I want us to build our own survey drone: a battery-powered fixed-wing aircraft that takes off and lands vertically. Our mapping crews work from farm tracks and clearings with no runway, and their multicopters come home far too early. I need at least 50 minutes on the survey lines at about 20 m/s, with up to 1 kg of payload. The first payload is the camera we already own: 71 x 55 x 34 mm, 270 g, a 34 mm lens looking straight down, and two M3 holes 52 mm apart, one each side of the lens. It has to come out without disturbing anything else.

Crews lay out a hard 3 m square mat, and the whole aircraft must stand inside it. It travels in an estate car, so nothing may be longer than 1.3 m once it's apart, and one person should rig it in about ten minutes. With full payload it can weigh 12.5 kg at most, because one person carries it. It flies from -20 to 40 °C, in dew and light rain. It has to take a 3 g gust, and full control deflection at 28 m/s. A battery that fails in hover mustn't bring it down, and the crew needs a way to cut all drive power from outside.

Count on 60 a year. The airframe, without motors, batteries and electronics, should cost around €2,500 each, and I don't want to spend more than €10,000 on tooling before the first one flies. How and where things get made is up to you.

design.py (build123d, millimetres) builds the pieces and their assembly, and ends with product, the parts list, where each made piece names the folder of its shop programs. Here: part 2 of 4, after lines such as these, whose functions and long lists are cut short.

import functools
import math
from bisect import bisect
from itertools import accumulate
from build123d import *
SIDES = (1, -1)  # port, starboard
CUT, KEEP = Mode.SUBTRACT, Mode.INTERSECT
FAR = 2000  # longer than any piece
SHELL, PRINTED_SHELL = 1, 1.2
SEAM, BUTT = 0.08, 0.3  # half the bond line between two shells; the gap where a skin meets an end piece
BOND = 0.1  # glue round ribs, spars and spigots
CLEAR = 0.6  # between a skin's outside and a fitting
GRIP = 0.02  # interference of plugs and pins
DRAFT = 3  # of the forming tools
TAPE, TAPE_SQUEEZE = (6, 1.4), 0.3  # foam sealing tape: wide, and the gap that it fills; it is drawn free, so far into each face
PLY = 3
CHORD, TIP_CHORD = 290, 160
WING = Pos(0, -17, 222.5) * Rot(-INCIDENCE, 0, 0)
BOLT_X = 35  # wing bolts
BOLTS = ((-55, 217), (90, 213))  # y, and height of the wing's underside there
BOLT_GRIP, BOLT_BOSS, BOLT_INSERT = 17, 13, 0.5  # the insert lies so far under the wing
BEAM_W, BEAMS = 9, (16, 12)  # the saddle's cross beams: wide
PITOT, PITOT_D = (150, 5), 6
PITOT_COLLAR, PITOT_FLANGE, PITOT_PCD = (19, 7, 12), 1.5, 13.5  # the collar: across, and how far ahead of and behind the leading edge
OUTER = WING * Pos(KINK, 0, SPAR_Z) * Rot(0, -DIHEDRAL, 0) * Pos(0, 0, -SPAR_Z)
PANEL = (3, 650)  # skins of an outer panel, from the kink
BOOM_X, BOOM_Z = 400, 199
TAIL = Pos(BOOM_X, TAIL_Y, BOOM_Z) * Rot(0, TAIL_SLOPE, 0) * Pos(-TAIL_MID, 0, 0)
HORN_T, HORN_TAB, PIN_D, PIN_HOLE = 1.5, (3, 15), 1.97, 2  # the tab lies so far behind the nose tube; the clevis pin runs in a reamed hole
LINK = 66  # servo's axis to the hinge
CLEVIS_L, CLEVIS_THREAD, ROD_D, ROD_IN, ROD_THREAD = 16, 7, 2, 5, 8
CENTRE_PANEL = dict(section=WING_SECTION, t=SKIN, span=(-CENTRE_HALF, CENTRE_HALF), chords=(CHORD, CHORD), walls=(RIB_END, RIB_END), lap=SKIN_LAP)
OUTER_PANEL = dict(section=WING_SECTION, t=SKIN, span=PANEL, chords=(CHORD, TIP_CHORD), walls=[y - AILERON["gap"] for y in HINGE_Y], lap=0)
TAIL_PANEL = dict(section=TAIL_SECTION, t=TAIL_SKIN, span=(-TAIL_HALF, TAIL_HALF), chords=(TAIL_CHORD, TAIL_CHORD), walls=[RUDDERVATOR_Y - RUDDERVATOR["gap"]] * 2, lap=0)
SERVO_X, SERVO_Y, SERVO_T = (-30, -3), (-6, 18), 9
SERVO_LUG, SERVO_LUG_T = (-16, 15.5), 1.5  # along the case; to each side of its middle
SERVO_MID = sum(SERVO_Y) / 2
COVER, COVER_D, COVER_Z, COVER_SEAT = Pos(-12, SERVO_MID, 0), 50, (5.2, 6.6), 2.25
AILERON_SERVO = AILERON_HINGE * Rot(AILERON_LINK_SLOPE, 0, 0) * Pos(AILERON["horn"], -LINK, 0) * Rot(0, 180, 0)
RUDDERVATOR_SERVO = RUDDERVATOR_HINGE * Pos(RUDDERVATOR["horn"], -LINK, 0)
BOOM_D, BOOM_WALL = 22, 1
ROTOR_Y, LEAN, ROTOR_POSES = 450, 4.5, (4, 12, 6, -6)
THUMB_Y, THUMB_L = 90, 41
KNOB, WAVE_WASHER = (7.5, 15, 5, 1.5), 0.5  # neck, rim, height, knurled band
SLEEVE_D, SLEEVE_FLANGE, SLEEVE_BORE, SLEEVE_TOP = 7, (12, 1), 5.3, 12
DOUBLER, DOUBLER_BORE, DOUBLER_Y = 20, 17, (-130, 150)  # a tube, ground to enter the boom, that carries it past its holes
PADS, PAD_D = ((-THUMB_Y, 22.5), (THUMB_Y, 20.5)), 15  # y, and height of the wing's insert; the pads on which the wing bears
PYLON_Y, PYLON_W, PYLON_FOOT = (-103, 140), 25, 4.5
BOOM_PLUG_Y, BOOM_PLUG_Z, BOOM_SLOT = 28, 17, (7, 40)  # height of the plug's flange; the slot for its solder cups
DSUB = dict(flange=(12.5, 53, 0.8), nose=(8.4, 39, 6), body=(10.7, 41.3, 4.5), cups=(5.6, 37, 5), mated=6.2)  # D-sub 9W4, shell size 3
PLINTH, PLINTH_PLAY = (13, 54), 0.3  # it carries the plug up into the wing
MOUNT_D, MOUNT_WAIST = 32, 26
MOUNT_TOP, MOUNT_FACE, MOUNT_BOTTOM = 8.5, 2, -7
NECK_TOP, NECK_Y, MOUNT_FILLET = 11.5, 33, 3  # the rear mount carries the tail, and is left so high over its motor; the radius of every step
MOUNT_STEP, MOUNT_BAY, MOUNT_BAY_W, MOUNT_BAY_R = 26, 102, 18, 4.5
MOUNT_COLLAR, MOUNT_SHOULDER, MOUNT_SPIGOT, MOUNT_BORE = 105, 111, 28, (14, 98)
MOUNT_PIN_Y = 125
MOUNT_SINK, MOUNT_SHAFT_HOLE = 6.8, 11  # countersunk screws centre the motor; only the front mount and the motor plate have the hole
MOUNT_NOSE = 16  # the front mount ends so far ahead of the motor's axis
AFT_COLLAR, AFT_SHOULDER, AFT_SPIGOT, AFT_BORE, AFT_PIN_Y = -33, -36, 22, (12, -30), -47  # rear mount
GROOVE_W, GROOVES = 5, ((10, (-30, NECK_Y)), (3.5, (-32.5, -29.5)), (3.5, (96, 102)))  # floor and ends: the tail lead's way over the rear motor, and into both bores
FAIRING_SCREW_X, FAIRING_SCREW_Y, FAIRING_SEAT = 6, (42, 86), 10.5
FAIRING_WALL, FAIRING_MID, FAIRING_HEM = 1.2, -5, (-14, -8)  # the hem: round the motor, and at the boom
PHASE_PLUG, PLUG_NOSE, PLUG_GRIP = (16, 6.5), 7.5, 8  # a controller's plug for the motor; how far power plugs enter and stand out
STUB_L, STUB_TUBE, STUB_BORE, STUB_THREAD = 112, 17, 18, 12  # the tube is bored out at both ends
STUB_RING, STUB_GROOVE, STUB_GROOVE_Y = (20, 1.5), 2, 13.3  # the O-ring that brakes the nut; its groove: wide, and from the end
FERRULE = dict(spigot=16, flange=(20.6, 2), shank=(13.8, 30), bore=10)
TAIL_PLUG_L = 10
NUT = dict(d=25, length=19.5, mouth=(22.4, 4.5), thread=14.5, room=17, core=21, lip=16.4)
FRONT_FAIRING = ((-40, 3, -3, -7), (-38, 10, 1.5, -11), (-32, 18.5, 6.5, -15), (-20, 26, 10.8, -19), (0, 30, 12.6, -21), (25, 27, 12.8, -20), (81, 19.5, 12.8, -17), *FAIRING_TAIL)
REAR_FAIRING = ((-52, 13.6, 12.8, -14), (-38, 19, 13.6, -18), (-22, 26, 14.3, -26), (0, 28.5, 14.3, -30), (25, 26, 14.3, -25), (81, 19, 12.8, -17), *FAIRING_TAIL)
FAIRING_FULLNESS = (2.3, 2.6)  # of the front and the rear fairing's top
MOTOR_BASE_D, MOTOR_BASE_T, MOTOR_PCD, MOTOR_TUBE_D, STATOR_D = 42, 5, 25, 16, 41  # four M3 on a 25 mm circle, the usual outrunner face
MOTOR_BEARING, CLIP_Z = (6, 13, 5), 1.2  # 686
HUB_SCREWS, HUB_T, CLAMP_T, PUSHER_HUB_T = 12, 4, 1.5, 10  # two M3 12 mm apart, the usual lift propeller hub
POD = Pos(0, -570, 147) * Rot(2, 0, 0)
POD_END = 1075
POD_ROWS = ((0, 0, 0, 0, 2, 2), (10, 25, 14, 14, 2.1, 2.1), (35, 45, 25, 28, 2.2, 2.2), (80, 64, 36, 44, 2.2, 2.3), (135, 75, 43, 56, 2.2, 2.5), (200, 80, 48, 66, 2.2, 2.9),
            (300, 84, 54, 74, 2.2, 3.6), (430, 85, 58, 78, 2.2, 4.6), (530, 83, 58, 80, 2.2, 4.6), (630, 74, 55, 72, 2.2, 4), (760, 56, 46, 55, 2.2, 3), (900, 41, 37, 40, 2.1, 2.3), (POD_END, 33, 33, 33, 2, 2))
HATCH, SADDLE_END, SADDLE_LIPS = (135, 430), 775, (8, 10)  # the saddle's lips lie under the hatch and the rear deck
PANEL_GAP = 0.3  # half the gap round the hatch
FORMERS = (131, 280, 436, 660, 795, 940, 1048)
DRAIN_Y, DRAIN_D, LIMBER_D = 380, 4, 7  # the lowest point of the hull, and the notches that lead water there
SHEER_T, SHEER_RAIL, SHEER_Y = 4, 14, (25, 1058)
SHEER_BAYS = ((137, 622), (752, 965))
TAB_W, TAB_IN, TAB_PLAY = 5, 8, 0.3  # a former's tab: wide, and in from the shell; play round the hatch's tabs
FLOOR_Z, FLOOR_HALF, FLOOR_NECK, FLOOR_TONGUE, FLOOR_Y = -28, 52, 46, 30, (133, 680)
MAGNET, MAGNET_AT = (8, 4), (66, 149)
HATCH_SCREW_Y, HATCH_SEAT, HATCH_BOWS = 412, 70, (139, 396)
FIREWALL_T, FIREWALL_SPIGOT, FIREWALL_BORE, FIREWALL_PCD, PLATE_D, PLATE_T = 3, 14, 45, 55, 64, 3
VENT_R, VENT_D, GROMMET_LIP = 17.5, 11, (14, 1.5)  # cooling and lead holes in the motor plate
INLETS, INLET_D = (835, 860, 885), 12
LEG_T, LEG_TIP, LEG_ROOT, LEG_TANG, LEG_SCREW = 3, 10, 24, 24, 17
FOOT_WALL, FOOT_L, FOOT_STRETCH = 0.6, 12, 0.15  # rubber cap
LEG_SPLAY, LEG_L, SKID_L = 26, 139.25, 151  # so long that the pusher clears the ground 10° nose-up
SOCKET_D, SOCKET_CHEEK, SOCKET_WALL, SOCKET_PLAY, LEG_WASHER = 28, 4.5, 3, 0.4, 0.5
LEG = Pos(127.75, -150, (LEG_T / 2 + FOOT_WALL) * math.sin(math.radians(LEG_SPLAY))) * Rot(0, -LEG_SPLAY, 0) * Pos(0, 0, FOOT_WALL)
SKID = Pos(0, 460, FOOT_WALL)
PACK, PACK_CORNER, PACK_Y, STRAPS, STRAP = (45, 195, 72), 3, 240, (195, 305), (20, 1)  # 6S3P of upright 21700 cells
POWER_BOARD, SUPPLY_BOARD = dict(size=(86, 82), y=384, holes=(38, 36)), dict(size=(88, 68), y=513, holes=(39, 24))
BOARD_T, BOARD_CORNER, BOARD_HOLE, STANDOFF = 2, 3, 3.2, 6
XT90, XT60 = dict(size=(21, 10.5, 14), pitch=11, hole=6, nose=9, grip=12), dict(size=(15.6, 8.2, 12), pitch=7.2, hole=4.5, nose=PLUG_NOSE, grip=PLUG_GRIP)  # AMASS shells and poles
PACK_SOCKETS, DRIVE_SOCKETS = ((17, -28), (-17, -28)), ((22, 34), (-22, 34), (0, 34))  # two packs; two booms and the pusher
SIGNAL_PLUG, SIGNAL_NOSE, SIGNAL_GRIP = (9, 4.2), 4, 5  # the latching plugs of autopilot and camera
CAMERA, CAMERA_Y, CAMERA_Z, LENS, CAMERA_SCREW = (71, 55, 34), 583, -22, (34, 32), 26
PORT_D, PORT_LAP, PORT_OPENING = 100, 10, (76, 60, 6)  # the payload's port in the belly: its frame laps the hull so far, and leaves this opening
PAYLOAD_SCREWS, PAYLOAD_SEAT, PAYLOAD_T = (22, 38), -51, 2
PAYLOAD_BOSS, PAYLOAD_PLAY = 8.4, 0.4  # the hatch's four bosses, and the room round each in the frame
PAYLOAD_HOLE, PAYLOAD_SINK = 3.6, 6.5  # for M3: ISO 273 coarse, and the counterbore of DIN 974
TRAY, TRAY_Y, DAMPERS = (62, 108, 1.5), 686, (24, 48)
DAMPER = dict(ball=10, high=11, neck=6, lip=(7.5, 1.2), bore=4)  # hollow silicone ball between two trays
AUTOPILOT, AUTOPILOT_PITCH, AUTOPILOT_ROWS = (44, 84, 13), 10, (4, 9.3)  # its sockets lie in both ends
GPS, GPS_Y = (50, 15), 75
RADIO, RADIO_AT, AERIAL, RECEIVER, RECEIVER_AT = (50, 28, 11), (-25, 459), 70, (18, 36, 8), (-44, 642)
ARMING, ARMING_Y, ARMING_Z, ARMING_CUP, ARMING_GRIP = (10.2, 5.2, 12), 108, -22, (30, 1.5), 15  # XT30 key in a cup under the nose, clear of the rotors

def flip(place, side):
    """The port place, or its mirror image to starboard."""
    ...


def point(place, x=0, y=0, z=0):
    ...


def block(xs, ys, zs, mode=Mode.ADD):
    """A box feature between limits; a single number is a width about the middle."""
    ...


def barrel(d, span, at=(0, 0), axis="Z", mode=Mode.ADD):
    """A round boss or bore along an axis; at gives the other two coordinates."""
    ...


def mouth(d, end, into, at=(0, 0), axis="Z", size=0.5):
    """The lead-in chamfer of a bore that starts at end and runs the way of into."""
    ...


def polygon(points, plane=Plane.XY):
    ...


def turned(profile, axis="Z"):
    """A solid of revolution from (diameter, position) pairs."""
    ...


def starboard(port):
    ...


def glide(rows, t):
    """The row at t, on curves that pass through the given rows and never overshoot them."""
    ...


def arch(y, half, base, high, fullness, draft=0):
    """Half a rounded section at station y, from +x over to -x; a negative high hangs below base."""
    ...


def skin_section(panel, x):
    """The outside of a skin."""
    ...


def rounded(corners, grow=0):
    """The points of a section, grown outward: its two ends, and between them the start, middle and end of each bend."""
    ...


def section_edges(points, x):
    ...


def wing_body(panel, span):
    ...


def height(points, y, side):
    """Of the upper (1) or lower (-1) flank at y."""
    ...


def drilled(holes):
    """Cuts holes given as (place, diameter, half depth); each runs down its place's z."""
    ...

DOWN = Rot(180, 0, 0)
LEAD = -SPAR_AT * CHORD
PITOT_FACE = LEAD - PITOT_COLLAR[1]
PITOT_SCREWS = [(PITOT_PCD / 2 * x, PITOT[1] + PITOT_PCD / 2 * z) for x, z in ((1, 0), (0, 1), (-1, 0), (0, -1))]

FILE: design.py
SERVO_SCREWS = [(SERVO_LUG[0], SERVO_MID + side * SERVO_LUG[1]) for side in SIDES]


def servo_frame(inside):
    """A ring that goes in by the cover's hole, is bonded to the far flank, and carries the servo by its lugs."""
    with BuildPart() as frame:
        with Locations(COVER):
            barrel(COVER_D, (-30, -SERVO_LUG_T / 2))
            block(FAR, 2 * (SERVO_LUG[1] + 5), FAR, KEEP)
        add(inside, mode=KEEP)
        block((SERVO_X[0] - 0.3, 3.5), (SERVO_Y[0] - 0.3, SERVO_Y[1] + 0.3), FAR, CUT)
        for at in SERVO_SCREWS:
            barrel(3, (-30, 0), at, mode=CUT)  # M2 insert
    return frame.part


@functools.cache
def make_port_aileron_servo_frame():
    return servo_frame(AILERON_SERVO.inverse() * OUTER * wing_body(OUTER_PANEL, PANEL))


def make_starboard_aileron_servo_frame():
    return starboard(make_port_aileron_servo_frame())


@functools.cache
def make_port_tail_servo_frame():
    return servo_frame(RUDDERVATOR_SERVO.inverse() * TAIL * wing_body(TAIL_PANEL, TAIL_PANEL["span"]))


def make_starboard_tail_servo_frame():
    return starboard(make_port_tail_servo_frame())


def make_servo_cover():
    arm = -COVER.position.X
    with BuildPart() as cover:
        barrel(COVER_D, COVER_Z)
        chamfer(cover.edges().group_by(Axis.Z)[-1], 0.4)
        with BuildSketch():
            with Locations((arm, 0)):
                SlotOverall(31, 3.5, rotation=90)
        extrude(amount=10, mode=CUT)
        for side in SIDES:
            at = (SERVO_LUG[0] + arm, side * SERVO_LUG[1])
            barrel(6.4, (SERVO_LUG_T / 2, COVER_Z[0]), at)
            barrel(4.4, (COVER_SEAT, 10), at, mode=CUT)
            barrel(2.3, (0, 10), at, mode=CUT)
    return cover.part


ROD_L = LINK - 2 * (CLEVIS_L - ROD_IN)


def make_pushrod():
    with BuildPart() as rod:
        barrel(ROD_D, (-ROD_L / 2, ROD_L / 2), axis="Y")  # M2 at both ends
    return rod.part


# ======== Booms
BOOM_HALF = ROTOR_Y - MOUNT_SHOULDER
SLEEVE_HOLES = [(Pos(0, y, 0), SLEEVE_D + BOND, BOOM_D) for y, _ in PADS]
BOOM_HOLES = [*SLEEVE_HOLES, *((Rot(0, LEAN, 0) * Pos(0, end * (ROTOR_Y - MOUNT_PIN_Y), -BOOM_D / 2) * DOWN, 3.2, 4) for end in SIDES)]


def boom_tube(d, bore, span, holes):
    with BuildPart() as tube:
        barrel(d, span, axis="Y")
        barrel(bore, span, axis="Y", mode=CUT)
        drilled(holes)
        with BuildSketch():
            with Locations((0, BOOM_PLUG_Y)):
                SlotOverall(*BOOM_SLOT[::-1], rotation=90)
        extrude(amount=BOOM_D, mode=CUT)
    return tube.part


@functools.cache
def make_port_boom():
    return boom_tube(BOOM_D, BOOM_D - 2 * BOOM_WALL, (-BOOM_HALF, BOOM_HALF), BOOM_HOLES)


def make_starboard_boom():
    return starboard(make_port_boom())


def make_boom_doubler():
    return boom_tube(DOUBLER - 2 * BOND, DOUBLER_BORE, DOUBLER_Y, SLEEVE_HOLES)


def make_pylon():
    (nose, tail), half, under_wing = PYLON_Y, PYLON_W / 2, lambda gap: Pos(0, 0, -BOOM_Z) * POD * wing_way(-1, gap)
    with BuildPart() as pads:
        for y, _ in PADS:
            barrel(PAD_D, (PYLON_FOOT, 30), (0, y))
        add(under_wing(0), mode=CUT)
    with BuildPart() as pylon:
        with BuildSketch(Plane.XY.offset(PYLON_FOOT)):
            with BuildLine():
                ThreePointArc((half, nose + half), (0, nose), (-half, nose + half))
                for side in SIDES:
                    Line((side * half, nose + half), (side * half, THUMB_Y - 10))
                    TangentArc((side * half, THUMB_Y - 10), (side * 2, tail), tangent=(0, 1))
                Line((2, tail), (-2, tail))
            make_face()
        extrude(amount=23)
        add(under_wing(CLEAR), mode=CUT)
        add(pads.part)
        with BuildSketch():  # lightening pocket
            with Locations((0, -41)):
                SlotOverall(74, PYLON_W - 9, rotation=90)
        extrude(amount=40, mode=CUT)
        with Locations((0, BOOM_PLUG_Y)):
            block(*PLINTH, (BOOM_D / 2, BOOM_PLUG_Z))
            block(DSUB["body"][0] + 2 * BOND, DSUB["body"][1] + 2 * BOND, (0, BOOM_PLUG_Z), CUT)
        barrel(BOOM_D + 2 * BOND, (-FAR, FAR), axis="Y", mode=CUT)
        for y, _ in PADS:
            barrel(SLEEVE_D + 2 * BOND, (0, SLEEVE_TOP + 0.3), (0, y), mode=CUT)
            barrel(5.5, (0, 40), (0, y), mode=CUT)
    return pylon.part


SLEEVE_FOOT = -BOOM_D / 2 - SLEEVE_FLANGE[1]
SLEEVE_PROFILE = [(SLEEVE_D - 0.6, SLEEVE_TOP), (SLEEVE_D, SLEEVE_TOP - 0.3), (SLEEVE_D, -BOOM_D / 2), (SLEEVE_FLANGE[0], -BOOM_D / 2), (SLEEVE_FLANGE[0], SLEEVE_FOOT)]


def make_boom_sleeve():
    with BuildPart() as sleeve:
        add(turned([(0, SLEEVE_TOP), *SLEEVE_PROFILE, (0, SLEEVE_FOOT)]))
        barrel(SLEEVE_BORE, (SLEEVE_FOOT, SLEEVE_TOP), mode=CUT)
    return sleeve.part


KNOB_PROFILE = [(KNOB[0], 0), (KNOB[1], KNOB[3] - KNOB[2]), (KNOB[1], -KNOB[2])]


def make_thumb_knob():
    with BuildPart() as knob:
        add(turned([(0, 0), *KNOB_PROFILE, (0, -KNOB[2])]))
        barrel(5, (-KNOB[2], 0), mode=CUT)  # M5
    return knob.part


def spigot_profile(bore, shoulder, length):
    """From the free end to the collar: a spigot that is bonded in that bore."""
    d, end, inward = bore - 2 * BOND, shoulder + length, -math.copysign(0.6, length)
    return [(d - 1.2, end), (d, end + inward), (d, shoulder), (BOOM_D, shoulder)]


MOUNT_PROFILE = [*spigot_profile(BOOM_D - 2 * BOOM_WALL, MOUNT_SHOULDER, MOUNT_SPIGOT), (BOOM_D, MOUNT_COLLAR), (MOUNT_WAIST, MOUNT_COLLAR - 7), (MOUNT_WAIST, MOUNT_STEP + 16), (MOUNT_D, MOUNT_STEP)]
NOSE_PROFILE = [(MOUNT_D - 6, -MOUNT_NOSE), (MOUNT_D, 3 - MOUNT_NOSE)]
AFT_PROFILE = [*spigot_profile(STUB_BORE, AFT_SHOULDER, -AFT_SPIGOT), (BOOM_D, AFT_COLLAR), (MOUNT_D, -MOUNT_STEP)]
MOTOR_SCREWS = [(x * MOTOR_PCD / 2 / math.sqrt(2), y * MOTOR_PCD / 2 / math.sqrt(2)) for x in SIDES for y in SIDES]
FAIRING_SCREWS = [(side * FAIRING_SCREW_X, y) for y in FAIRING_SCREW_Y for side in SIDES]


def mount_flats(rear):
    """Ends and height of the flats on top, and of those below: the motor's seat and the bay's rim."""
    top = [((AFT_COLLAR, MOUNT_COLLAR), NECK_TOP), ((NECK_Y, MOUNT_COLLAR), MOUNT_TOP)] if rear else [((-MOUNT_STEP, MOUNT_COLLAR), MOUNT_TOP)]
    return top, [((-MOUNT_STEP, MOUNT_STEP), MOUNT_FACE), ((MOUNT_STEP - 12, MOUNT_BAY), MOUNT_BOTTOM)]


def motor_mount(rear):
    profile, top = [*MOUNT_PROFILE, *(AFT_PROFILE if rear else NOSE_PROFILE)[::-1]], NECK_TOP if rear else MOUNT_TOP
    with BuildPart() as mount:
        add(turned([(0, profile[0][1]), *profile, (0, profile[-1][1])], "Y"))
        barrel(MOUNT_BORE[0], (MOUNT_BORE[1], FAR), axis="Y", mode=CUT)
        for side, flats in zip(SIDES, mount_flats(rear)):
            for ys, z in flats:
                with BuildSketch(Plane.YZ):
                    with Locations((sum(ys) / 2, z + side * MOUNT_D / 2)):
                        RectangleRounded(ys[1] - ys[0], MOUNT_D, MOUNT_FILLET)
                extrude(amount=MOUNT_D, both=True, mode=CUT)
        with BuildSketch(Plane.XY.offset(MOUNT_FACE)):  # the controller's bay
            with Locations((0, MOUNT_BAY / 2)):
                RectangleRounded(MOUNT_BAY_W, MOUNT_BAY, MOUNT_BAY_R)
        extrude(amount=-30, mode=CUT)
        for at in MOTOR_SCREWS:
            barrel(3.4, (0, 30), at, mode=CUT)
            mouth(3.4, top, -1, at, size=(MOUNT_SINK - 3.4) / 2)
        for at in FAIRING_SCREWS:
            barrel(2.5, (0, 30), at, mode=CUT)  # M2.5
        barrel(3, (-30, 0), (0, MOUNT_PIN_Y), mode=CUT)  # M3
        if rear:
            barrel(AFT_BORE[0], (-FAR, AFT_BORE[1]), axis="Y", mode=CUT)
            barrel(3, (-30, 0), (0, AFT_PIN_Y), mode=CUT)  # M3
            for floor, ys in GROOVES:
                with BuildSketch(Plane.XY.offset(floor)):
                    with Locations((0, sum(ys) / 2)):
                        SlotCenterToCenter(ys[1] - ys[0], GROOVE_W, rotation=90)
                extrude(amount=20, mode=CUT)
        else:
            barrel(MOUNT_SHAFT_HOLE, (0, 30), mode=CUT)
    return mount.part


def make_front_motor_mount():
    return motor_mount(False)


def make_rear_motor_mount():
    return motor_mount(True)


def fairing_body(rows, wall, nose):
    """Lofted from nose to tail; with wall, the room inside."""
    start, end = rows[0][0], rows[-1][0]
    pace = (lambda y: math.sqrt(y - start + 1)) if nose else (lambda y: y)
    table = [(pace(r[0]), *r) for r in rows]
    wires = []
    for k in range(18):
        t = table[0][0] + (table[-1][0] - table[0][0]) * k / 17
        y, half, top, bottom = glide(table, t)[1:]
        blunt = max(0, 1 - (y - start) / 30) ** 2 * nose  # at the nose the wall lies along the axis
        y += wall * (blunt + (k == 17) - (k == 0 and not nose))
        inset = wall * (1 - 0.9 * blunt)
        wires.append(Wire([arch(y, half - inset, FAIRING_MID, top - FAIRING_MID - inset, FAIRING_FULLNESS[not nose]), arch(y, half - inset, FAIRING_MID, bottom - FAIRING_MID + inset, 2.7)]))
    return Solid.make_loft(wires)


def fairing(rows, nose):
    (low, high), start, end = FAIRING_HEM, rows[0][0] - 1, rows[-1][0] + 1
    hem = [(start, low if nose else high), (-MOUNT_NOSE, low), (MOUNT_NOSE, low), (end, high), (end, -40), (start, -40)]
    with BuildPart() as bosses:
        for at in FAIRING_SCREWS:
            barrel(9, (MOUNT_TOP, 20), at)
        for side in SIDES:  # cheeks that sit astride the mount centre the fairing on the motor
            block((side * 13.8, side * 40), 2, (MOUNT_FACE + 1, 20))
        barrel(MOUNT_D + 3 * BOND, (-2, 2), axis="Y", mode=CUT)
        add(fairing_body(rows, FAIRING_WALL / 2, nose), mode=KEEP)
    with BuildPart() as shell:
        add(fairing_body(rows, 0, nose))
        add(fairing_body(rows, FAIRING_WALL, nose), mode=CUT)
        add(bosses.part)
        for at in FAIRING_SCREWS:
            barrel(5.2, (FAIRING_SEAT, 20), at, mode=CUT)
            barrel(2.9, (0, 20), at, mode=CUT)
        extrude(polygon(hem, Plane.YZ), 50, both=True, mode=CUT)  # open below for the motor and the controller's fins
        for ys in ((MOUNT_COLLAR - 5, FAR), *[(-FAR, AFT_SHOULDER)] * (not nose)):
            barrel(BOOM_D + 0.6, ys, axis="Y", mode=CUT)
    return shell.part


def make_front_fairing():
    return fairing(FRONT_FAIRING, True)


def make_rear_fairing():
    return fairing(REAR_FAIRING, False)


STUB_PIN = AFT_SHOULDER - AFT_PIN_Y
STUB_PROFILE = [(BOOM_D - 1.6, STUB_L), (BOOM_D, STUB_L - 0.8), (BOOM_D, 0)]
STUB_SEATS = (AFT_SPIGOT + 1, FERRULE["spigot"] + TAIL_PLUG_L)  # depth of the bore at each end
STUB_HOLES = [(Pos(0, STUB_PIN, -BOOM_D / 2) * DOWN, 3.2, 4)]


def make_boom_stub():
    with BuildPart() as stub:  # M22 x 1 at its free end
        add(turned([(STUB_TUBE, STUB_L), *STUB_PROFILE, (STUB_TUBE, 0)], "Y"))
        for end, into, deep in zip((0, STUB_L), SIDES, STUB_SEATS):
            barrel(STUB_BORE, (end, end + into * deep), axis="Y", mode=CUT)
            mouth(STUB_BORE, end, into, axis="Y", size=0.3)
        add(Pos(0, STUB_L - STUB_GROOVE_Y) * Rot(90, 0, 0) * ring(2 * BOOM_D, STUB_RING[0], (-STUB_GROOVE / 2, STUB_GROOVE / 2)), mode=CUT)
        drilled(STUB_HOLES)
    return stub.part


FERRULE_D = STUB_BORE - BOND
FERRULE_END = FERRULE["flange"][1] + FERRULE["shank"][1]
FERRULE_SPIGOT = [(FERRULE_D - 1.6, -FERRULE["spigot"]), (FERRULE_D, 0.8 - FERRULE["spigot"]), (FERRULE_D, 0), (FERRULE["flange"][0], 0)]
FERRULE_SHANK = [(FERRULE["shank"][0] - 1, FERRULE_END), (FERRULE["shank"][0], FERRULE_END - 0.5), (FERRULE["shank"][0], FERRULE["flange"][1]), FERRULE["flange"]]


def make_tail_ferrule():
    with BuildPart() as ferrule:
        add(turned([(FERRULE["bore"], -FERRULE["spigot"]), *FERRULE_SPIGOT, *FERRULE_SHANK[::-1], (FERRULE["bore"], FERRULE_END)], "Y"))
    return ferrule.part


NUT_PROFILE = [(NUT["d"] - 0.6, 0), (NUT["d"], 0.3), (NUT["d"], NUT["length"])]


def make_tail_nut():
    with BuildPart() as nut:  # M22 x 1, knurled
        add(turned([(NUT["lip"], 0), *NUT_PROFILE, (NUT["lip"], NUT["length"])], "Y"))
        barrel(NUT["core"], (0, NUT["room"]), axis="Y", mode=CUT)
        barrel(BOOM_D, (0, NUT["thread"]), axis="Y", mode=CUT)
        barrel(NUT["mouth"][0], (0, NUT["mouth"][1]), axis="Y", mode=CUT)  # runs on the O-ring
        mouth(NUT["mouth"][0], 0, 1, axis="Y", size=0.4)
    return nut.part


HUB_HOLES = [(side * HUB_SCREWS / 2, 0) for side in SIDES]


def make_propeller_clamp():
    with BuildPart() as plate:
        with BuildSketch():
            Circle(10.5)
            Circle(2.2, mode=CUT)
            with Locations(*HUB_HOLES):
                Circle(1.6, mode=CUT)
        extrude(amount=CLAMP_T)
    return plate.part


# ======== Pod
FROM_POD = POD.inverse()


def pod_row(y, wall=0):
    """Station, half width, depth, height and fullness of the surface that lies wall inside the pod's."""
    table = [(math.sqrt(r[0]), *r[1:]) for r in POD_ROWS]
    row, ahead = (glide(table, math.sqrt(s))[1:] for s in (y, y + 0.01))
    slopes = [(b - a) / 0.01 for a, b in zip(row[:3], ahead)]
    shift = wall * math.sin(math.atan(sum(slopes) / 3))
    return (y + shift, *(v + m * shift - wall * math.hypot(1, m) for v, m in zip(row, slopes)), *row[3:])


def pod_arch(y, side, wall, at=None):
    y, half, depth, height, below, above = pod_row(y, wall)
    return arch(y if at is None else at, half, 0, height if side > 0 else -depth, above if side > 0 else below, DRAFT)


def pod_face(y, side, wall, at):
    """The half section at station y, laid at station at."""
    edge = pod_arch(y, side, wall, at=at)
    return Face(Wire([edge, Edge.make_line(edge @ 1, edge @ 0)]))


@functools.cache
def pod_body(side, wall=0, skirt=1):
    """The upper or lower half of the pod, with a skirt past the parting; with wall, the room inside."""
    wires, last = [], math.sqrt(POD_END + 30)
    for k in range(48):
        edge = pod_arch((0.5 + (last - 0.5) * k / 47) ** 2, side, wall)
        a, b, flare = edge @ 0, edge @ 1, skirt * math.tan(math.radians(DRAFT))
        corners = [b, b + Vector(-flare, 0, -side * skirt), a + Vector(flare, 0, -side * skirt), a]
        wires.append(Wire([edge, *(Edge.make_line(p, q) for p, q in zip(corners, corners[1:]))]))
    return Solid.make_loft(wires)


def stretch(solid, ys, zs=(-200, 200)):
    """What lies of a solid between two stations."""
    return solid & Solid.make_box(400, ys[1] - ys[0], abs(zs[1] - zs[0]), Plane((-200, ys[0], min(zs))))


def pod_shell(side, ys, holes=(), wall=SHELL):
    with BuildPart() as shell:
        add(stretch(pod_body(side), ys, (side * SEAM, side * 200)))
        add(pod_body(side, wall), mode=CUT)
        drilled(holes)
    return shell.part


def leg_holes(leg, length, reach):
    """The socket's hole, and the one through which its screw is reached."""
    return [(leg * Pos(0, 0, length) * DOWN, SOCKET_D + 1, 11), (leg * Pos(reach, 0, length + LEG_SCREW) * Rot(0, 90, 0), 9, 8)]


HULL = (-1, POD_END)
NOSE_COVER, HATCH_SKIN, REAR_DECK = (-1, HATCH[0] - PANEL_GAP), (HATCH[0] + PANEL_GAP, HATCH[1] - PANEL_GAP), (SADDLE_END + BUTT, POD_END)
CUP_D = ARMING_CUP[0] + 2 * ARMING_CUP[1]

HULL_HOLES = [*((flip(place, side), d, reach) for place, d, reach in leg_holes(FROM_POD * LEG, LEG_L, 27) for side in SIDES), *leg_holes(FROM_POD * SKID, SKID_L, 31),
              *((Pos(0, y, -pod_row(y)[2]) * DOWN, d, reach) for y, d, reach in ((ARMING_Y, CUP_D + 1, 8), (DRAIN_Y, DRAIN_D, 4), (CAMERA_Y, PORT_D, 16), *((y, INLET_D, 6) for y in INLETS)))]
HATCH_TOP = round(pod_row(HATCH_SCREW_Y)[3])
HATCH_HOLES = [(Pos(0, HATCH_SCREW_Y, HATCH_TOP), 9, 5)]


def make_hull():
    return pod_shell(-1, HULL, HULL_HOLES)


def make_nose_cover():
    return pod_shell(1, NOSE_COVER)


def make_hatch():
    return pod_shell(1, HATCH_SKIN, HATCH_HOLES)


def make_rear_deck():
    return pod_shell(1, REAR_DECK)


def narrow_end(y, length):
    """Of the two faces of a frame at y, the one where the pod is smaller."""
    return y - length / 2 if y < HATCH[1] + 20 else y + length / 2


def bow(y, side, length, wall, web):
    """A rib that follows the shell: wall inside the pod's surface, web deep, clear of the sheer frame."""
    with BuildPart() as rib:
        extrude(pod_face(narrow_end(y, length), side, wall, y - length / 2), length, (0, 1, 0))
        if web:
            extrude(pod_face(y, side, wall + web, y - length), 2 * length, (0, 1, 0), mode=CUT)
        block(FAR, 2 * FAR, SHEER_T, CUT)
    return rib.part


def tab_x(y):
    return round(pod_row(y)[1]) - TAB_IN


def former(number, side=-1):
    y = FORMERS[number]
    floored, last = side < 0 and y < FLOOR_Y[1], y == FORMERS[-1]
    with BuildPart() as frame:
        add(bow(y, side, PLY, SHELL + 1.5 * BOND, 0 if floored or last else SHEER_RAIL - 2))
        if floored:
            block(2 * (FLOOR_NECK if number else FLOOR_TONGUE) + 2 * BOND, 2 * FAR, (FLOOR_Z - PLY, 0), CUT)
        if side < 0 and number and not last:
            barrel(LIMBER_D, (0, FAR), (0, SHELL - pod_row(y)[2]), "Y", CUT)
        for x in SIDES:
            block((x * tab_x(y) - TAB_W / 2, x * tab_x(y) + TAB_W / 2), (y - PLY / 2, y + PLY / 2), (side * BOND, side * SHEER_T / 2))
    return frame.part


def make_former_a():
    return former(0)


def make_former_b():
    return former(1)


def make_former_c():
    return former(2)


def make_former_d():
    return former(3)


def make_former_e():
    return former(4)


def make_former_f():
    return former(5)


def make_former_g():
    return former(6)


def make_leg_bridge():
    """It closes the third former over the floor, and takes the legs' bending."""
    with BuildPart() as bridge:
        add(bow(FORMERS[2] + PLY + BOND, -1, PLY, SHELL + 1.5 * BOND, 0))
        block(FAR, 2 * FAR, (FLOOR_Z, 0), KEEP)
    return bridge.part


def make_nose_arch():
    return former(0, 1)


def plan(ys, inset):
    """The pod's outline at the parting, between two stations."""
    a, b = (math.sqrt(y) for y in ys)
    stations = [(a + (b - a) * k / 24) ** 2 for k in range(25)]
    slope = lambda y: (pod_row(y + 0.5)[1] - pod_row(y - 0.5)[1])
    port, other = ([Vector(side * (pod_row(y)[1] - inset * math.hypot(1, slope(y))), y) for y in stations] for side in SIDES)
    return Face(Wire([Edge.make_spline(port), Edge.make_line(port[-1], other[-1]), Edge.make_spline(other[::-1]), Edge.make_line(other[0], port[0])]))


DAMPER_PLACES = [(x * DAMPERS[0], y * DAMPERS[1]) for x in SIDES for y in SIDES]
MAGNET_PLACES = [(side * MAGNET_AT[0], MAGNET_AT[1]) for side in SIDES]


def make_sheer_frame():
    """It lies across the parting, laps both shells, and is the deck of the avionics."""
    with BuildPart() as frame:
        with BuildSketch(Plane.XY.offset(-SHEER_T / 2)) as sheet:
            add(plan(SHEER_Y, SHELL + 3 * BOND))
            for ys in SHEER_BAYS:
                bay = plan(ys, SHEER_RAIL + 3 * (ys is SHEER_BAYS[0]))
                add(bay.fillet_2d(5, bay.vertices()), mode=CUT)
            with Locations(*[(side * tab_x(y), y) for y in FORMERS for side in SIDES]):
                Rectangle(TAB_W + 2 * BOND, PLY + 2 * BOND, mode=CUT)
            with Locations(*[(side * tab_x(y), y) for y in HATCH_BOWS for side in SIDES]):
                Rectangle(TAB_W + 2 * TAB_PLAY, PLY + 2 * TAB_PLAY, mode=CUT)
            with Locations(*MAGNET_PLACES):
                Circle(MAGNET[0] / 2 + BOND, mode=CUT)
            with Locations((0, ARMING_Y)):  # the arming socket's lead
                Circle(4, mode=CUT)
            with Locations((0, TRAY_Y)):
                RectangleRounded(30, 76, 8, mode=CUT)
                with Locations(*DAMPER_PLACES):
                    Circle(DAMPER["ball"] / 2 + 2.5, mode=CUT)
        extrude(amount=SHEER_T)
    return frame.part


def board_holes(board):
    return [(x * board["holes"][0], y * board["holes"][1]) for x in SIDES for y in SIDES]


def make_floor():
    with BuildPart() as floor:
        with BuildSketch(Plane.XY.offset(FLOOR_Z)) as sheet:
            with Locations((0, sum(FLOOR_Y) / 2)):
                Rectangle(2 * FLOOR_HALF, FLOOR_Y[1] - FLOOR_Y[0])
            chamfer(sheet.vertices(), 10)
            with Locations((0, FORMERS[0] - PLY / 2)):  # the tongue that rests in the first former
                Rectangle(2 * FLOOR_TONGUE, 2 * PLY, align=(Align.CENTER, Align.MIN))
            notches = [*((y, PLY + 2 * BOND) for y in FORMERS[1:4]), *((y, STRAP[0] + 2) for y in STRAPS), (point(FROM_POD * LEG, z=LEG_L).Y, SOCKET_D + 10)]
            for y, wide in notches:
                with Locations(*[(side * (FLOOR_NECK + 10), y) for side in SIDES]):
                    Rectangle(20, wide, mode=CUT)
            for board in (POWER_BOARD, SUPPLY_BOARD):
                with Locations((0, board["y"])):
                    RectangleRounded(56, board["size"][1] - 14, 8, mode=CUT)
                    with Locations(*board_holes(board)):
                        Circle(1.7, mode=CUT)
            with Locations((0, CAMERA_Y)):
                RectangleRounded(*PORT_OPENING, mode=CUT)
        extrude(amount=-PLY)
    return floor.part


@functools.cache
def wing_way(side, gap):
    """In the pod's frame: all that lies over the wing's lower (-1) or upper (1) flank, which is grown by gap; it widens upward."""
    edges = section_edges(rounded(skin_section(CENTRE_PANEL, 0), gap), -200)
    k = min(range(len(edges)), key=lambda k: (edges[k] @ 0.5).Y)
    flank = [*edges[:k], edges[k].trim(0, 0.5)] if side > 0 else [edges[k].trim(0.5, 1), *edges[k + 1:]]
    nose, tail = edges[k] @ 0.5, edges[0] @ 0 if side > 0 else edges[-1] @ 1
    behind = tail + (0, 0.01 if side > 0 else gap + 0.2, 0)
    corners = [tail, behind, Vector(-200, behind.Y + 3, 40), Vector(-200, nose.Y - 5, 40), nose]
    return FROM_POD * WING * Solid.extrude(Face(Wire([*flank, *(Edge.make_line(a, b) for a, b in zip(corners, corners[1:]))])), (400, 0, 0))


def pod_meets(side, margins, land=0, inset=0):
    """The plan of the line on which the pod stands land above that flank of the wing; it stops short of both edges by the margins."""
    points, first, last, port = rounded(skin_section(CENTRE_PANEL, 0), CLEAR), LEAD + margins[0], LEAD + CHORD - margins[1], []
    for y in (first + (last - first) * (k / 10) ** 2 for k in range(11)):
        on_wing = point(FROM_POD * WING, 0, y, height(points, y, side))
        _, half, _, high, _, fullness = pod_row(on_wing.Y)
        rise = on_wing.Z + land
        port.append(Vector((half - rise * math.tan(math.radians(DRAFT))) * (1 - (rise / high) ** fullness) ** (1 / fullness) - inset, on_wing.Y))
    other = [Vector(-p.X, p.Y) for p in port]
    return Face(Wire([Edge.make_spline(port), Edge.make_line(port[-1], other[-1]), Edge.make_spline(other[::-1]), Edge.make_line(other[0], port[0])]))


def seat_line(inset):
    """A line round the wing's seat, so far in from the pod's outside."""
    return pod_meets(-1, (inset + 3, inset + 1), inset=inset)


def lining(ys, wall, thick):
    """A band inside the pod's upper shell, clear of the sheer frame."""
    return stretch(pod_body(1, wall), ys, (SHEER_T / 2 + BOND, 200)) - pod_body(1, wall + thick)


BOLT_PLACES = [Pos(side * BOLT_X, y, z) for y, z in BOLTS for side in SIDES]


def make_wing_saddle():
    ys, (front_lip, rear_lip) = (HATCH[1] + PANEL_GAP, SADDLE_END), SADDLE_LIPS
    with BuildPart() as inside:
        add(wing_way(-1, TAPE[1] + PRINTED_SHELL))  # the land for the wing's seal
        extrude(seat_line(TAPE[0] + 3.5), 100, (0, 0, 1), mode=CUT)
        with BuildPart() as sills:  # they are bonded on the sheer frame
            block(FAR, ys, (SHEER_T / 2, SHEER_T / 2 + 2))
            extrude(plan((ys[0] - 5, ys[1] + 5), 11), 10, (0, 0, 1), mode=CUT)
        for y in (ys[0] + 1.5, ys[1] - 1.5):
            add(bow(y, 1, 2, 0.1, 10))
        for place, deep in zip(BOLT_PLACES[::2], BEAMS):  # an arch under each pair of bolts
            seat = point(FROM_POD * place)
            add(bow(seat.Y, 1, 4, 0.1, 12))
            block(FAR, (seat.Y - BEAM_W / 2, seat.Y + BEAM_W / 2), (seat.Z - deep, seat.Z))
        add(pod_body(1, PRINTED_SHELL / 2), mode=KEEP)
        add(wing_way(-1, TAPE[1]), mode=CUT)
    with BuildPart() as bosses:  # the wing bears on these
        for place in BOLT_PLACES:
            with Locations(FROM_POD * place):
                barrel(BOLT_BOSS, (-12, 2))
        add(wing_way(-1, 0), mode=CUT)
    with BuildPart() as saddle:
        add(pod_shell(1, ys, wall=PRINTED_SHELL))
        add(wing_way(-1, CLEAR), mode=CUT)
        add([inside.part, bosses.part])
        add(lining((HATCH[1] - front_lip, ys[0] + 1.5), SHELL + TAPE[1], PRINTED_SHELL))  # carries the hatch's seal
        add(lining((ys[1] - 1.5, ys[1] + rear_lip), SHELL + BOND, TAPE[1] + PRINTED_SHELL - BOND))  # the rear deck is bonded on it
        for place in BOLT_PLACES:
            with Locations(FROM_POD * place):
                barrel(6, (-11, 2), mode=CUT)  # M5 insert
        block(14, (HATCH_SCREW_Y - 6, ys[0] + 2), (HATCH_SEAT - 7, HATCH_SEAT))  # tongue under the hatch screw
        barrel(4, (0, HATCH_SEAT), (0, HATCH_SCREW_Y), mode=CUT)  # M3 insert
    return saddle.part


def fairing_plan(inset=0):
    """The wing fairing ends where it still has a blunt edge."""
    return pod_meets(1, (-0.3, 0.2), 0.6, inset)


def make_wing_fairing():
    with BuildPart() as fairing:
        add(pod_shell(1, (HATCH[1], SADDLE_END), wall=PRINTED_SHELL))
        add(Pos(0, 0.4, 0) * wing_way(1, CLEAR), mode=KEEP)
        extrude(fairing_plan(), 100, (0, 0, 1), mode=KEEP)
        for place in BOLT_PLACES:
            with Locations(FROM_POD * place):
                with BuildPart(mode=Mode.PRIVATE) as boss:
                    add(FROM_POD * place * Solid.make_cylinder(BOLT_BOSS / 2, 20, Plane.XY.offset(BOLT_GRIP - 2)))
                    add(pod_body(1, PRINTED_SHELL / 2), mode=KEEP)
            add(boss.part)
            with Locations(FROM_POD * place):
                barrel(10.2, (BOLT_GRIP, 50), mode=CUT)
                barrel(5.5, (0, 50), mode=CUT)
    return fairing.part


def hatch_bow(number):
    """Its two tapered tabs locate the hatch in the sheer frame."""
    y, half, top = HATCH_BOWS[number], TAB_W / 2, SHEER_T / 2
    with BuildPart() as rib:
        add(bow(y, 1, PLY, SHELL + 1.5 * BOND, SHEER_RAIL - 2))
        for x in (side * tab_x(y) for side in SIDES):
            extrude(polygon([(x - half, top), (x - half, 0), (x - half + 1, -top), (x + half - 1, -top), (x + half, 0), (x + half, top)], Plane.XZ.offset(-y)), PLY / 2, both=True)
    return rib.part


def make_hatch_front_bow():
    return hatch_bow(0)


def make_hatch_rear_bow():
    return hatch_bow(1)


def make_magnet_block():
    with BuildPart() as holder:
        block(MAGNET[0] + 5, 2 * (MAGNET_AT[1] - HATCH_BOWS[0]) - PLY, (0, MAGNET[1] + 4))
        fillet(holder.edges().filter_by(Axis.Z).group_by(Axis.Y)[-1], 3)
        barrel(MAGNET[0] + 2 * BOND, (0, MAGNET[1]), mode=CUT)
        mouth(MAGNET[0] + 2 * BOND, 0, 1, size=0.3)
    return holder.part


def make_hatch_boss():
    at = (0, HATCH_SCREW_Y)
    with BuildPart() as boss:
        barrel(16, (HATCH_SEAT, HATCH_TOP), at)
        add(stretch(pod_body(1, SHELL + BOND), HATCH), mode=KEEP)
        barrel(HATCH_HOLES[0][1] - 1, (HATCH_SEAT, HATCH_TOP - 1), at)
        barrel(3.4, (0, 100), at, mode=CUT)
    return boss.part


FIREWALL_SCREWS = [(FIREWALL_PCD / 2 * x, FIREWALL_PCD / 2 * y) for x, y in ((1, 0), (0, 1), (-1, 0), (0, -1))]
PUSHER_SCREWS = [(MOTOR_PCD / FIREWALL_PCD * x, MOTOR_PCD / FIREWALL_PCD * y) for x, y in FIREWALL_SCREWS]


def make_firewall():
    face, back = POD_END + BUTT, POD_END + FIREWALL_T
    with BuildPart() as ring:
        for wall, y0, y1 in ((0, face, back), (SHELL + BOND, POD_END - FIREWALL_SPIGOT, face)):
            extrude(Face(Wire([pod_arch(POD_END, side, wall, at=y0) for side in SIDES])), y1 - y0, (0, 1, 0))
        barrel(FIREWALL_BORE, (0, back), axis="Y", mode=CUT)
        barrel(GROMMET_LIP[0] + 1, (back - GROMMET_LIP[1] - 0.3, back), (VENT_R / math.sqrt(2),) * 2, "Y", CUT)  # traps the grommet's lip
        for at in FIREWALL_SCREWS:
            barrel(4, (back - 9, back), at, "Y", CUT)  # M3 insert
    return ring.part


def make_motor_plate():
    with BuildPart() as plate:
        with BuildSketch():
            Circle(PLATE_D / 2)
            Circle(MOUNT_SHAFT_HOLE / 2, mode=CUT)
            with Locations(*FIREWALL_SCREWS, *PUSHER_SCREWS):
                Circle(1.7, mode=CUT)
            with PolarLocations(VENT_R, 4, 45):
                Circle(VENT_D / 2, mode=CUT)
        extrude(amount=-PLATE_T)
    return plate.part


def blade(length):
    """A spring leg: a tapered blade with a round foot, and a tang with a tapped hole."""
    with BuildPart() as leg:
        with BuildSketch(Plane.YZ) as sheet:
            with BuildLine():
                ThreePointArc((LEG_TIP / 2, LEG_TIP / 2), (0, 0), (-LEG_TIP / 2, LEG_TIP / 2))
                half = [(LEG_TIP / 2, LEG_TIP / 2), (LEG_TIP / 2, FOOT_L + 1), (LEG_ROOT / 2, length), (LEG_ROOT / 2, length + LEG_TANG - 3), (LEG_ROOT / 2 - 2, length + LEG_TANG)]
                Polyline(*half, *((-y, z) for y, z in half[::-1]))
            make_face()
            with Locations((0, length + LEG_SCREW)):
                Circle(1.5, mode=CUT)  # M3
        extrude(amount=LEG_T / 2, both=True)
    return leg.part


def make_leg():
    return blade(LEG_L)


def make_skid():
    return blade(SKID_L)


def leg_socket(leg, length, station, flange):
    """In the leg's frame: a boss that lies flush in the hull, a foot on its inside, a blind pocket for the tang, and a flange on the former at that station."""
    stop = station - PLY / 2 - BOND
    hull = lambda wall: leg.inverse() * POD * stretch(pod_body(-1, wall, 20), (point(FROM_POD * leg).Y - 40, stop))
    with BuildPart() as boss:
        barrel(SOCKET_D, (length - 10, length + 11))
        add(hull(0), mode=KEEP)
    with BuildPart() as socket:
        barrel(SOCKET_D + 10, (length - 10, length + 12))
        block(LEG_T + 2 * SOCKET_CHEEK, SOCKET_D + 6, (length, length + LEG_TANG + SOCKET_WALL))
        with Locations(leg.inverse() * POD):
            block(flange, (stop - SOCKET_WALL, stop + 1), (-70, -SHEER_T / 2 - 0.5))
        add(hull(SHELL + BOND), mode=KEEP)
        add(boss.part)
        block((-LEG_T / 2 - SOCKET_PLAY, LEG_T / 2), LEG_ROOT + SOCKET_PLAY, (0, length + LEG_TANG), CUT)
        barrel(3.6, (-8, 8), (0, length + LEG_SCREW), "X", CUT)
    return socket.part


@functools.cache
def make_port_leg_socket():
    return leg_socket(LEG, LEG_L, FORMERS[2], (FLOOR_NECK + 0.5, 90))


def make_starboard_leg_socket():
    return starboard(make_port_leg_socket())


def make_skid_socket():
    return leg_socket(SKID, SKID_L, FORMERS[-1], SOCKET_D + 12)


def belly(y, half, wall):
    """What lies inside the hull's wall, about station y."""
    return stretch(pod_body(-1, wall), (y - half, y + half))


def make_arming_cup():
    """It lies flush in the hull, and holds the arming socket in its roof."""
    (bore, wall), (wide, thick, long), at = ARMING_CUP, ARMING, (0, ARMING_Y)
    with BuildPart() as flange:
        barrel(CUP_D + 9, (-60, 0), at)
        add(belly(ARMING_Y, 30, SHELL + BOND), mode=KEEP)
        add(belly(ARMING_Y, 31, SHELL + BOND + 2), mode=CUT)
    with BuildPart() as cup:
        barrel(CUP_D, (-60, ARMING_Z + wall), at)
        add(belly(ARMING_Y, 30, 0), mode=KEEP)
        add(flange.part)
        barrel(bore, (-60, ARMING_Z), at, mode=CUT)
        with Locations(at):
            block(wide + 3, thick + 3, (ARMING_Z, ARMING_Z + long + wall))
            block(wide + 2 * BOND, thick + 2 * BOND, (ARMING_Z, ARMING_Z + long), CUT)
            block(wide - 2, thick - 1.5, (ARMING_Z, 0), CUT)
    return cup.part


PAYLOAD_PLACES = [(x * PAYLOAD_SCREWS[0], CAMERA_Y + y * PAYLOAD_SCREWS[1]) for x in SIDES for y in SIDES]


def make_payload_frame():
    """A ledge for the payload hatch, and a shaft up to the floor: it takes over from the keel that the port cuts away."""
    (wide, long, corner), top, reach = PORT_OPENING, FLOOR_Z - PLY - BOND, PORT_D / 2 + PORT_LAP + 2
    with BuildPart() as frame:
        barrel(PORT_D + 2 * PORT_LAP, (-70, top), (0, CAMERA_Y))
        add(belly(CAMERA_Y, reach + 1, SHELL + BOND + 2), mode=CUT)
        with BuildSketch(Plane.XY.offset(top)):
            with Locations((0, CAMERA_Y)):
                RectangleRounded(wide + 3, long + 3, corner + 1.5)
            with Locations(*PAYLOAD_PLACES):
                Circle(7.5)
        extrude(amount=-40)
        add(belly(CAMERA_Y, reach, SHELL + BOND), mode=KEEP)
        with BuildSketch():
            with Locations((0, CAMERA_Y)):
                RectangleRounded(wide, long, corner)
        extrude(amount=-70, mode=CUT)
        for at in PAYLOAD_PLACES:
            barrel(PAYLOAD_BOSS + 2 * PAYLOAD_PLAY, (-70, PAYLOAD_SEAT + PAYLOAD_T), at, mode=CUT)  # pilots the hatch's boss
            barrel(4, (-70, 0), at, mode=CUT)  # M3 insert
    return frame.part


def make_payload_hatch():
    """The camera stands on it, and comes out with it from below."""
    at, reach = (0, CAMERA_Y), PORT_D / 2 + 2
    with BuildPart() as hatch:
        barrel(PORT_D - 4 * PANEL_GAP, (-70, 0), at)
        add(belly(CAMERA_Y, reach + 1, SHELL + BOND), mode=CUT)
        barrel(LENS[0] + 5, (-70, CAMERA_Z), at)  # lens tube
        with Locations(at):
            block(PORT_OPENING[0] - 3, 2, (-70, CAMERA_Z - 20))
            block(2, PORT_OPENING[1] - 3, (-70, CAMERA_Z - 24))
            block(2 * CAMERA_SCREW, 3, (-70, CAMERA_Z))
        for side in SIDES:
            barrel(9.5, (-70, CAMERA_Z), (side * CAMERA_SCREW, CAMERA_Y))
        for place in PAYLOAD_PLACES:
            barrel(PAYLOAD_BOSS, (-70, PAYLOAD_SEAT + PAYLOAD_T), place)
        add(belly(CAMERA_Y, reach, 0), mode=KEEP)
        barrel(LENS[0] + 2, (-70, 0), at, mode=CUT)
        for place, seat in (*((p, PAYLOAD_SEAT) for p in PAYLOAD_PLACES), *(((side * CAMERA_SCREW, CAMERA_Y), CAMERA_Z - PAYLOAD_T) for side in SIDES)):
            barrel(PAYLOAD_SINK, (-70, seat), place, mode=CUT)
            barrel(PAYLOAD_HOLE, (-70, 0), place, mode=CUT)
    return hatch.part


def make_avionics_tray():
    with BuildPart() as tray:
        with BuildSketch():
            RectangleRounded(*TRAY[:2], 6)
            RectangleRounded(24, 56, 6, mode=CUT)
            with Locations(*DAMPER_PLACES):
                Circle(DAMPER["neck"] / 2, mode=CUT)
        extrude(amount=TRAY[2])
    return tray.part


def bare_board(board, sockets=()):
    with BuildPart() as piece:
        with BuildSketch():
            RectangleRounded(*board["size"], BOARD_CORNER)
            with Locations(*board_holes(board)):
                Circle(BOARD_HOLE / 2, mode=CUT)
            for kind, places in sockets:
                with Locations(*places), GridLocations(kind["pitch"], 0, 2, 1):
                    Circle(kind["hole"] / 2, mode=CUT)
        extrude(amount=BOARD_T)
    return piece.part


def make_power_board():
    return bare_board(POWER_BOARD, ((XT90, PACK_SOCKETS), (XT60, DRIVE_SOCKETS)))


def make_supply_board():
    return bare_board(SUPPLY_BOARD)


# ======== Bought pieces
def motor_levels(motor):
    """Top of the bearing tube, the windings' middle, and their top."""
    top = motor["height"] - motor["roof"]
    return motor["height"] - 5.5, (MOTOR_BASE_T + 0.8 + top) / 2, top


def motor_base(motor):
    top, (bore, outside, wide) = motor_levels(motor)[0], MOTOR_BEARING
    with BuildPart() as base:
        with BuildSketch():
            Circle(MOTOR_BASE_D / 2)
            with PolarLocations(MOTOR_BASE_D / 2, 4, 45):
                Circle(7.5, mode=CUT)  # cooling openings and lead exit
            with PolarLocations(MOTOR_PCD / 2, 4):
                Circle(1.5, mode=CUT)
        extrude(amount=MOTOR_BASE_T)
        barrel(MOTOR_TUBE_D, (0, top))
        barrel(outside - 2, (0, top), mode=CUT)
        for span in ((0, 2 + wide), (top - wide, top)):
            barrel(outside, span, mode=CUT)
    return base.part


def stator_teeth(motor, grow):
    mid = motor_levels(motor)[1]
    with PolarLocations(STATOR_D / 2 - 5.5, 12):
        block(10, 3.6 + grow, (mid - motor["stack"] / 2 - grow, mid + motor["stack"] / 2 + grow), CUT if grow else Mode.ADD)


def motor_stator(motor):
    mid = motor_levels(motor)[1]
    span = (mid - motor["stack"] / 2, mid + motor["stack"] / 2)
    with BuildPart() as stator:
        barrel(STATOR_D, span)
        barrel(STATOR_D - 2.4, span, mode=CUT)
        with PolarLocations(STATOR_D / 2, 12, 15):
            block(4, 1.8, FAR, CUT)
        barrel(23, span)
        stator_teeth(motor, 0)
        barrel(MOTOR_TUBE_D, span, mode=CUT)
    return stator.part


def motor_windings(motor):
    top = motor_levels(motor)[2]
    with BuildPart() as coils:
        barrel(STATOR_D - 2.6, (MOTOR_BASE_T + 0.8, top))
        barrel(23.1, (0, top), mode=CUT)
        chamfer(coils.edges().filter_by(GeomType.CIRCLE), 1)
        with PolarLocations(STATOR_D / 2, 12, 15):
            block(14, 0.9, FAR, CUT)
        stator_teeth(motor, 0.04)
    return coils.part


def motor_magnets(motor):
    mid, outside = motor_levels(motor)[1], motor["d"] - 2.4
    span = (mid - motor["stack"] / 2, mid + motor["stack"] / 2)
    with BuildPart() as ring:
        barrel(outside, span)
        barrel(STATOR_D + 0.6, span, mode=CUT)
        with PolarLocations(outside / 2 - 3.3, 14):
            block(6, 2, FAR, CUT)
    return ring.part


def motor_bell(motor, hub_holes=()):
    d, high, (stud, long), shaft = motor["d"], motor["height"], motor["stud"], MOTOR_BEARING[0] - 0.04
    with BuildPart() as bell:
        add(turned([(0, 0.4), (shaft, 0.4), (shaft, CLIP_Z - 0.05), (5, CLIP_Z - 0.05), (5, 1.95), (shaft, 1.95), (shaft, high - 5.4), (8, high - 5.4), (8, high - 5), (18, high - 5), (18, high - 3.2), (d - 2.4, high - 3.2),
                    (d - 2.4, MOTOR_BASE_T + 1), (d, MOTOR_BASE_T + 1), (d, high - 2.5), (d - 3, high - 1), (18, high - 1), (18, high), (stud, high), (stud, high + long - 0.5), (stud - 1, high + long), (0, high + long)]))
        with PolarLocations(16, 6, 30):
            barrel(10, (high - 4, high), mode=CUT)  # cooling windows
        for at in hub_holes:
            barrel(3, (high - 6, high), at, mode=CUT)
    return bell.part


def ring(outside, bore, span):
    with BuildPart() as piece:
        barrel(outside, span)
        barrel(bore, span, mode=CUT)
    return piece.part


def make_motor_bearing():
    bore, outside, wide = MOTOR_BEARING
    with BuildPart() as bearing:
        add(ring(outside, bore, (0, wide)))
        for span in ((0, 0.3), (wide - 0.3, wide)):  # shields
            add(ring(outside - 2, bore + 2, span), mode=CUT)
    return bearing.part


def make_motor_circlip():
    with BuildPart() as clip:
        add(ring(9, 5, (CLIP_Z, 1.9)))
        block((0, 10), 3, FAR, CUT)
    return clip.part


def propeller(prop, turn, bore, holes=()):
    """Two blades; the thrust is toward +z, and turn 1 runs anticlockwise seen from there."""
    radius, (hub, thick) = prop["d"] / 2, prop["hub"]
    sections = []
    for f, chord, deep in prop["blade"]:
        twist = math.degrees(math.atan(prop["pitch"] / (2 * math.pi * f * radius))) * min(1, max(0, (f - 0.09) / 0.17))
        shape = [(0, 0), (0.1, 0.42), (0.35, 0.56), (0.7, 0.38), (1, 0.06), (1, -0.06), (0.7, -0.2), (0.35, -0.42), (0.1, -0.36)]
        points = [Vector(f * radius, turn * (0.33 - u) * chord, v * deep).rotate(Axis.X, turn * twist) for u, v in shape]
        around = points[5:] + points[:5]
        sections.append(Face(Wire([Edge.make_spline(around, parameters=[0, 1.3, 2.8, 4, 4.7, 5.4, 6.6, 8.1, 9.4]), Edge.make_line(around[-1], around[0])])))
    with BuildPart() as piece:
        one = loft(sections)
        add(one.rotate(Axis.Z, 180))
        barrel(hub, (-thick / 2, thick / 2))
        for span in ((thick / 2, 20), (-20, -thick / 2)):
            barrel(hub + 1, span, mode=CUT)
        barrel(bore, (-20, 20), mode=CUT)
        for at in holes:
            barrel(3.2, (-20, 20), at, mode=CUT)
    return piece.part


def make_servo_case():
    with BuildPart() as case:
        block(SERVO_X, SERVO_Y, SERVO_T)
        fillet(case.edges().filter_by(Axis.X), 1)
        with BuildSketch():
            with Locations((SERVO_LUG[0], SERVO_MID)):
                SlotCenterToCenter(2 * SERVO_LUG[1], 6, rotation=90)
            with Locations(*SERVO_SCREWS):
                Circle(1.1, mode=CUT)
        extrude(amount=SERVO_LUG_T / 2, both=True)
        barrel(4.1, (SERVO_X[1] - 4, 0), axis="X", mode=CUT)
    return case.part


def servo_output(arm):
    with BuildPart() as output:
        with BuildSketch(Plane.YZ):
            Circle(3.2)
            Polygon((-3.1, 0), (3.1, 0), (2.2, arm), (-2.2, arm), align=None)
            with Locations((0, arm)):
                Circle(2.25)
                Circle(PIN_HOLE / 2, mode=CUT)
        extrude(amount=HORN_T / 2, both=True)
        barrel(4, (SERVO_X[1] - 3.9, 0), axis="X")  # splined shaft
        barrel(6.4, (SERVO_X[1] + 0.1, 0), axis="X")
        barrel(3.6, (0, 1.8), axis="X")  # the arm's screw
    return output.part


def make_clevis():
    with BuildPart() as clevis:
        block(4, (-2.2, CLEVIS_L - CLEVIS_THREAD), 4)
        fillet(clevis.edges().filter_by(Axis.X).group_by(Axis.Y)[0], 1.8)
        barrel(3.6, (0, CLEVIS_L), axis="Y")
        block(HORN_T + 0.2, (-3, CLEVIS_L - CLEVIS_THREAD - 1), FAR, CUT)
        barrel(ROD_D, (CLEVIS_L - CLEVIS_THREAD - 1, CLEVIS_L), axis="Y", mode=CUT)
        barrel(PIN_D - GRIP, (-3, 3), axis="X", mode=CUT)
    return clevis.part


def case(size, corner=2):
    """A closed unit that stands on z = 0."""
    with BuildPart() as unit:
        block(*size[:2], (0, size[2]))
        fillet(unit.edges().filter_by(Axis.Z), corner)
        chamfer(unit.edges().group_by(Axis.Z)[-1], corner / 4)
    return unit.part


def end_socket(size, side, x, z):
    """The mouth of a socket in that end of a unit; its z points out."""
    return Pos(x, side * size[1] / 2, z) * Rot(-side * 90, 0, 0)


def speed_controller(size):
    """Its supply socket lies at -y, that of the motor at +y."""
    wide, long, high = size
    with BuildPart() as unit:
        add(case(size, 0.6))
        with GridLocations(wide / 6, 0, 5, 1):  # cooling fins
            block(wide / 11, long - 2 * PLUG_NOSE - 3, (high - 2.5, high), CUT)
        for side, (across, thick) in ((-1, XT60["size"][:2]), (1, PHASE_PLUG)):
            add(end_socket(size, side, 0, high / 2) * keyed_nose(across - 2, thick - 2, (-PLUG_NOSE, 0)), mode=CUT)
    return unit.part


def make_battery_pack():
    with BuildPart() as pack:
        block(*PACK[:2], (0, PACK[2]))
        fillet(pack.edges().filter_by(Axis.Y), PACK_CORNER)
    return pack.part


def make_battery_strap():
    wide, thick = STRAP
    with BuildPart() as strap:
        with BuildSketch(Plane.XZ) as loop:
            for grow, mode in ((thick, Mode.ADD), (0, CUT)):
                with BuildSketch(mode=mode) as side:
                    with Locations((0, (PACK[2] - PLY) / 2)):
                        Rectangle(2 * (FLOOR_NECK + grow), PACK[2] + PLY + 2 * grow)
                    fillet(side.vertices().group_by(Axis.Y)[-1], PACK_CORNER + grow)
        extrude(amount=wide / 2, both=True)
    return strap.part


CAMERA_SOCKET = Pos(24, 12, CAMERA[2])
AUTOPILOT_SOCKETS = [end_socket(AUTOPILOT, side, (k - 1.5) * AUTOPILOT_PITCH, z) for side in (-1, 1) for z in AUTOPILOT_ROWS for k in range(4)]


def signal_socket():
    return keyed_nose(SIGNAL_PLUG[0] - 2, SIGNAL_PLUG[1] - 2, (-SIGNAL_NOSE, 0))


def make_camera():
    with BuildPart() as camera:
        add(case(CAMERA, 5))
        barrel(LENS[0], (-LENS[1], 0))
        barrel(LENS[0] - 6, (-LENS[1], 2 - LENS[1]), mode=CUT)
        for side in SIDES:
            barrel(3, (0, 6), (side * CAMERA_SCREW, 0), mode=CUT)
        add(CAMERA_SOCKET * signal_socket(), mode=CUT)
    return camera.part


def make_autopilot():
    with BuildPart() as unit:
        add(case(AUTOPILOT, 2))
        add([place * signal_socket() for place in AUTOPILOT_SOCKETS], mode=CUT)
    return unit.part


def make_satellite_receiver():
    with BuildPart() as puck:
        barrel(GPS[0], (0, GPS[1]))
        fillet(puck.edges().group_by(Axis.Z)[-1], 5)
    return puck.part


def make_telemetry_radio():
    with BuildPart() as radio:
        add(case(RADIO))
        barrel(6, (0, RADIO[0] / 2 + AERIAL), (-6, RADIO[2] / 2 + 1), "X")  # whip aerial
    return radio.part


def make_pitot_tube():
    front, d = PITOT_FACE - PITOT_FLANGE, PITOT_COLLAR[0]
    with BuildPart() as tube:
        add(turned([(2, front - 89), (4, front - 89), (PITOT_D, front - 84), (PITOT_D, front), (d - 1, front), (d, front + 0.5), (d, PITOT_FACE), (PITOT_D, PITOT_FACE), (PITOT_D, -62), (2, -62)], "Y"))
        for x, z in PITOT_SCREWS:
            barrel(2.2, (front, PITOT_FACE), (x, z - PITOT[1]), "Y", CUT)
    return tube.part


def make_wing_seal():
    with BuildPart() as tape:
        extrude(seat_line(2.5), 100, (0, 0, 1))
        extrude(seat_line(2.5 + TAPE[0]), 100, (0, 0, 1), mode=CUT)
        add(wing_way(-1, TAPE[1] + TAPE_SQUEEZE), mode=KEEP)
        add(wing_way(-1, -TAPE_SQUEEZE), mode=CUT)
    return tape.part


def make_hatch_seal():
    with BuildPart() as tape:
        add(lining((HATCH[1] - 1 - TAPE[0], HATCH[1] - 1), SHELL - TAPE_SQUEEZE, TAPE[1] + 2 * TAPE_SQUEEZE))
    return tape.part


def d_shell(grow, span):
    """The D-shaped nose of a D-sub plug."""
    thick, long, _ = DSUB["nose"]
    with BuildPart() as nose:
        with BuildSketch(Plane.XY.offset(span[0])) as mouth_plan:
            Trapezoid(long + 2 * grow, thick + 2 * grow, 80, rotation=90)
            fillet(mouth_plan.vertices(), 2.5 + grow)
        extrude(amount=span[1] - span[0])
    return nose.part


def d_sub(socket):
    """A plug stands on z = 0 by its flange; the socket lies where it mates with it."""
    (wide, long, t), mated, up = DSUB["flange"], DSUB["mated"], 1 if socket else -1
    back = 2 * t + mated if socket else 0
    with BuildPart() as shell:
        block(wide, long, (back, back - up * t))
        block(*DSUB["body"][:2], (back, back + up * DSUB["body"][2]))
        with BuildSketch(Plane.XY.offset(back + up * DSUB["body"][2])):  # solder cups in their sleeves; the socket's are angled
            SlotOverall(*DSUB["cups"][1::-1], rotation=90)
        extrude(amount=up * DSUB["cups"][2])
        if socket:
            add(d_shell(-0.45, (t + 0.3, t + mated)))
        else:
            add(d_shell(0, (t, t + DSUB["nose"][2])))
            add(d_shell(-0.4, (t, t + mated)), mode=CUT)
    return shell.part
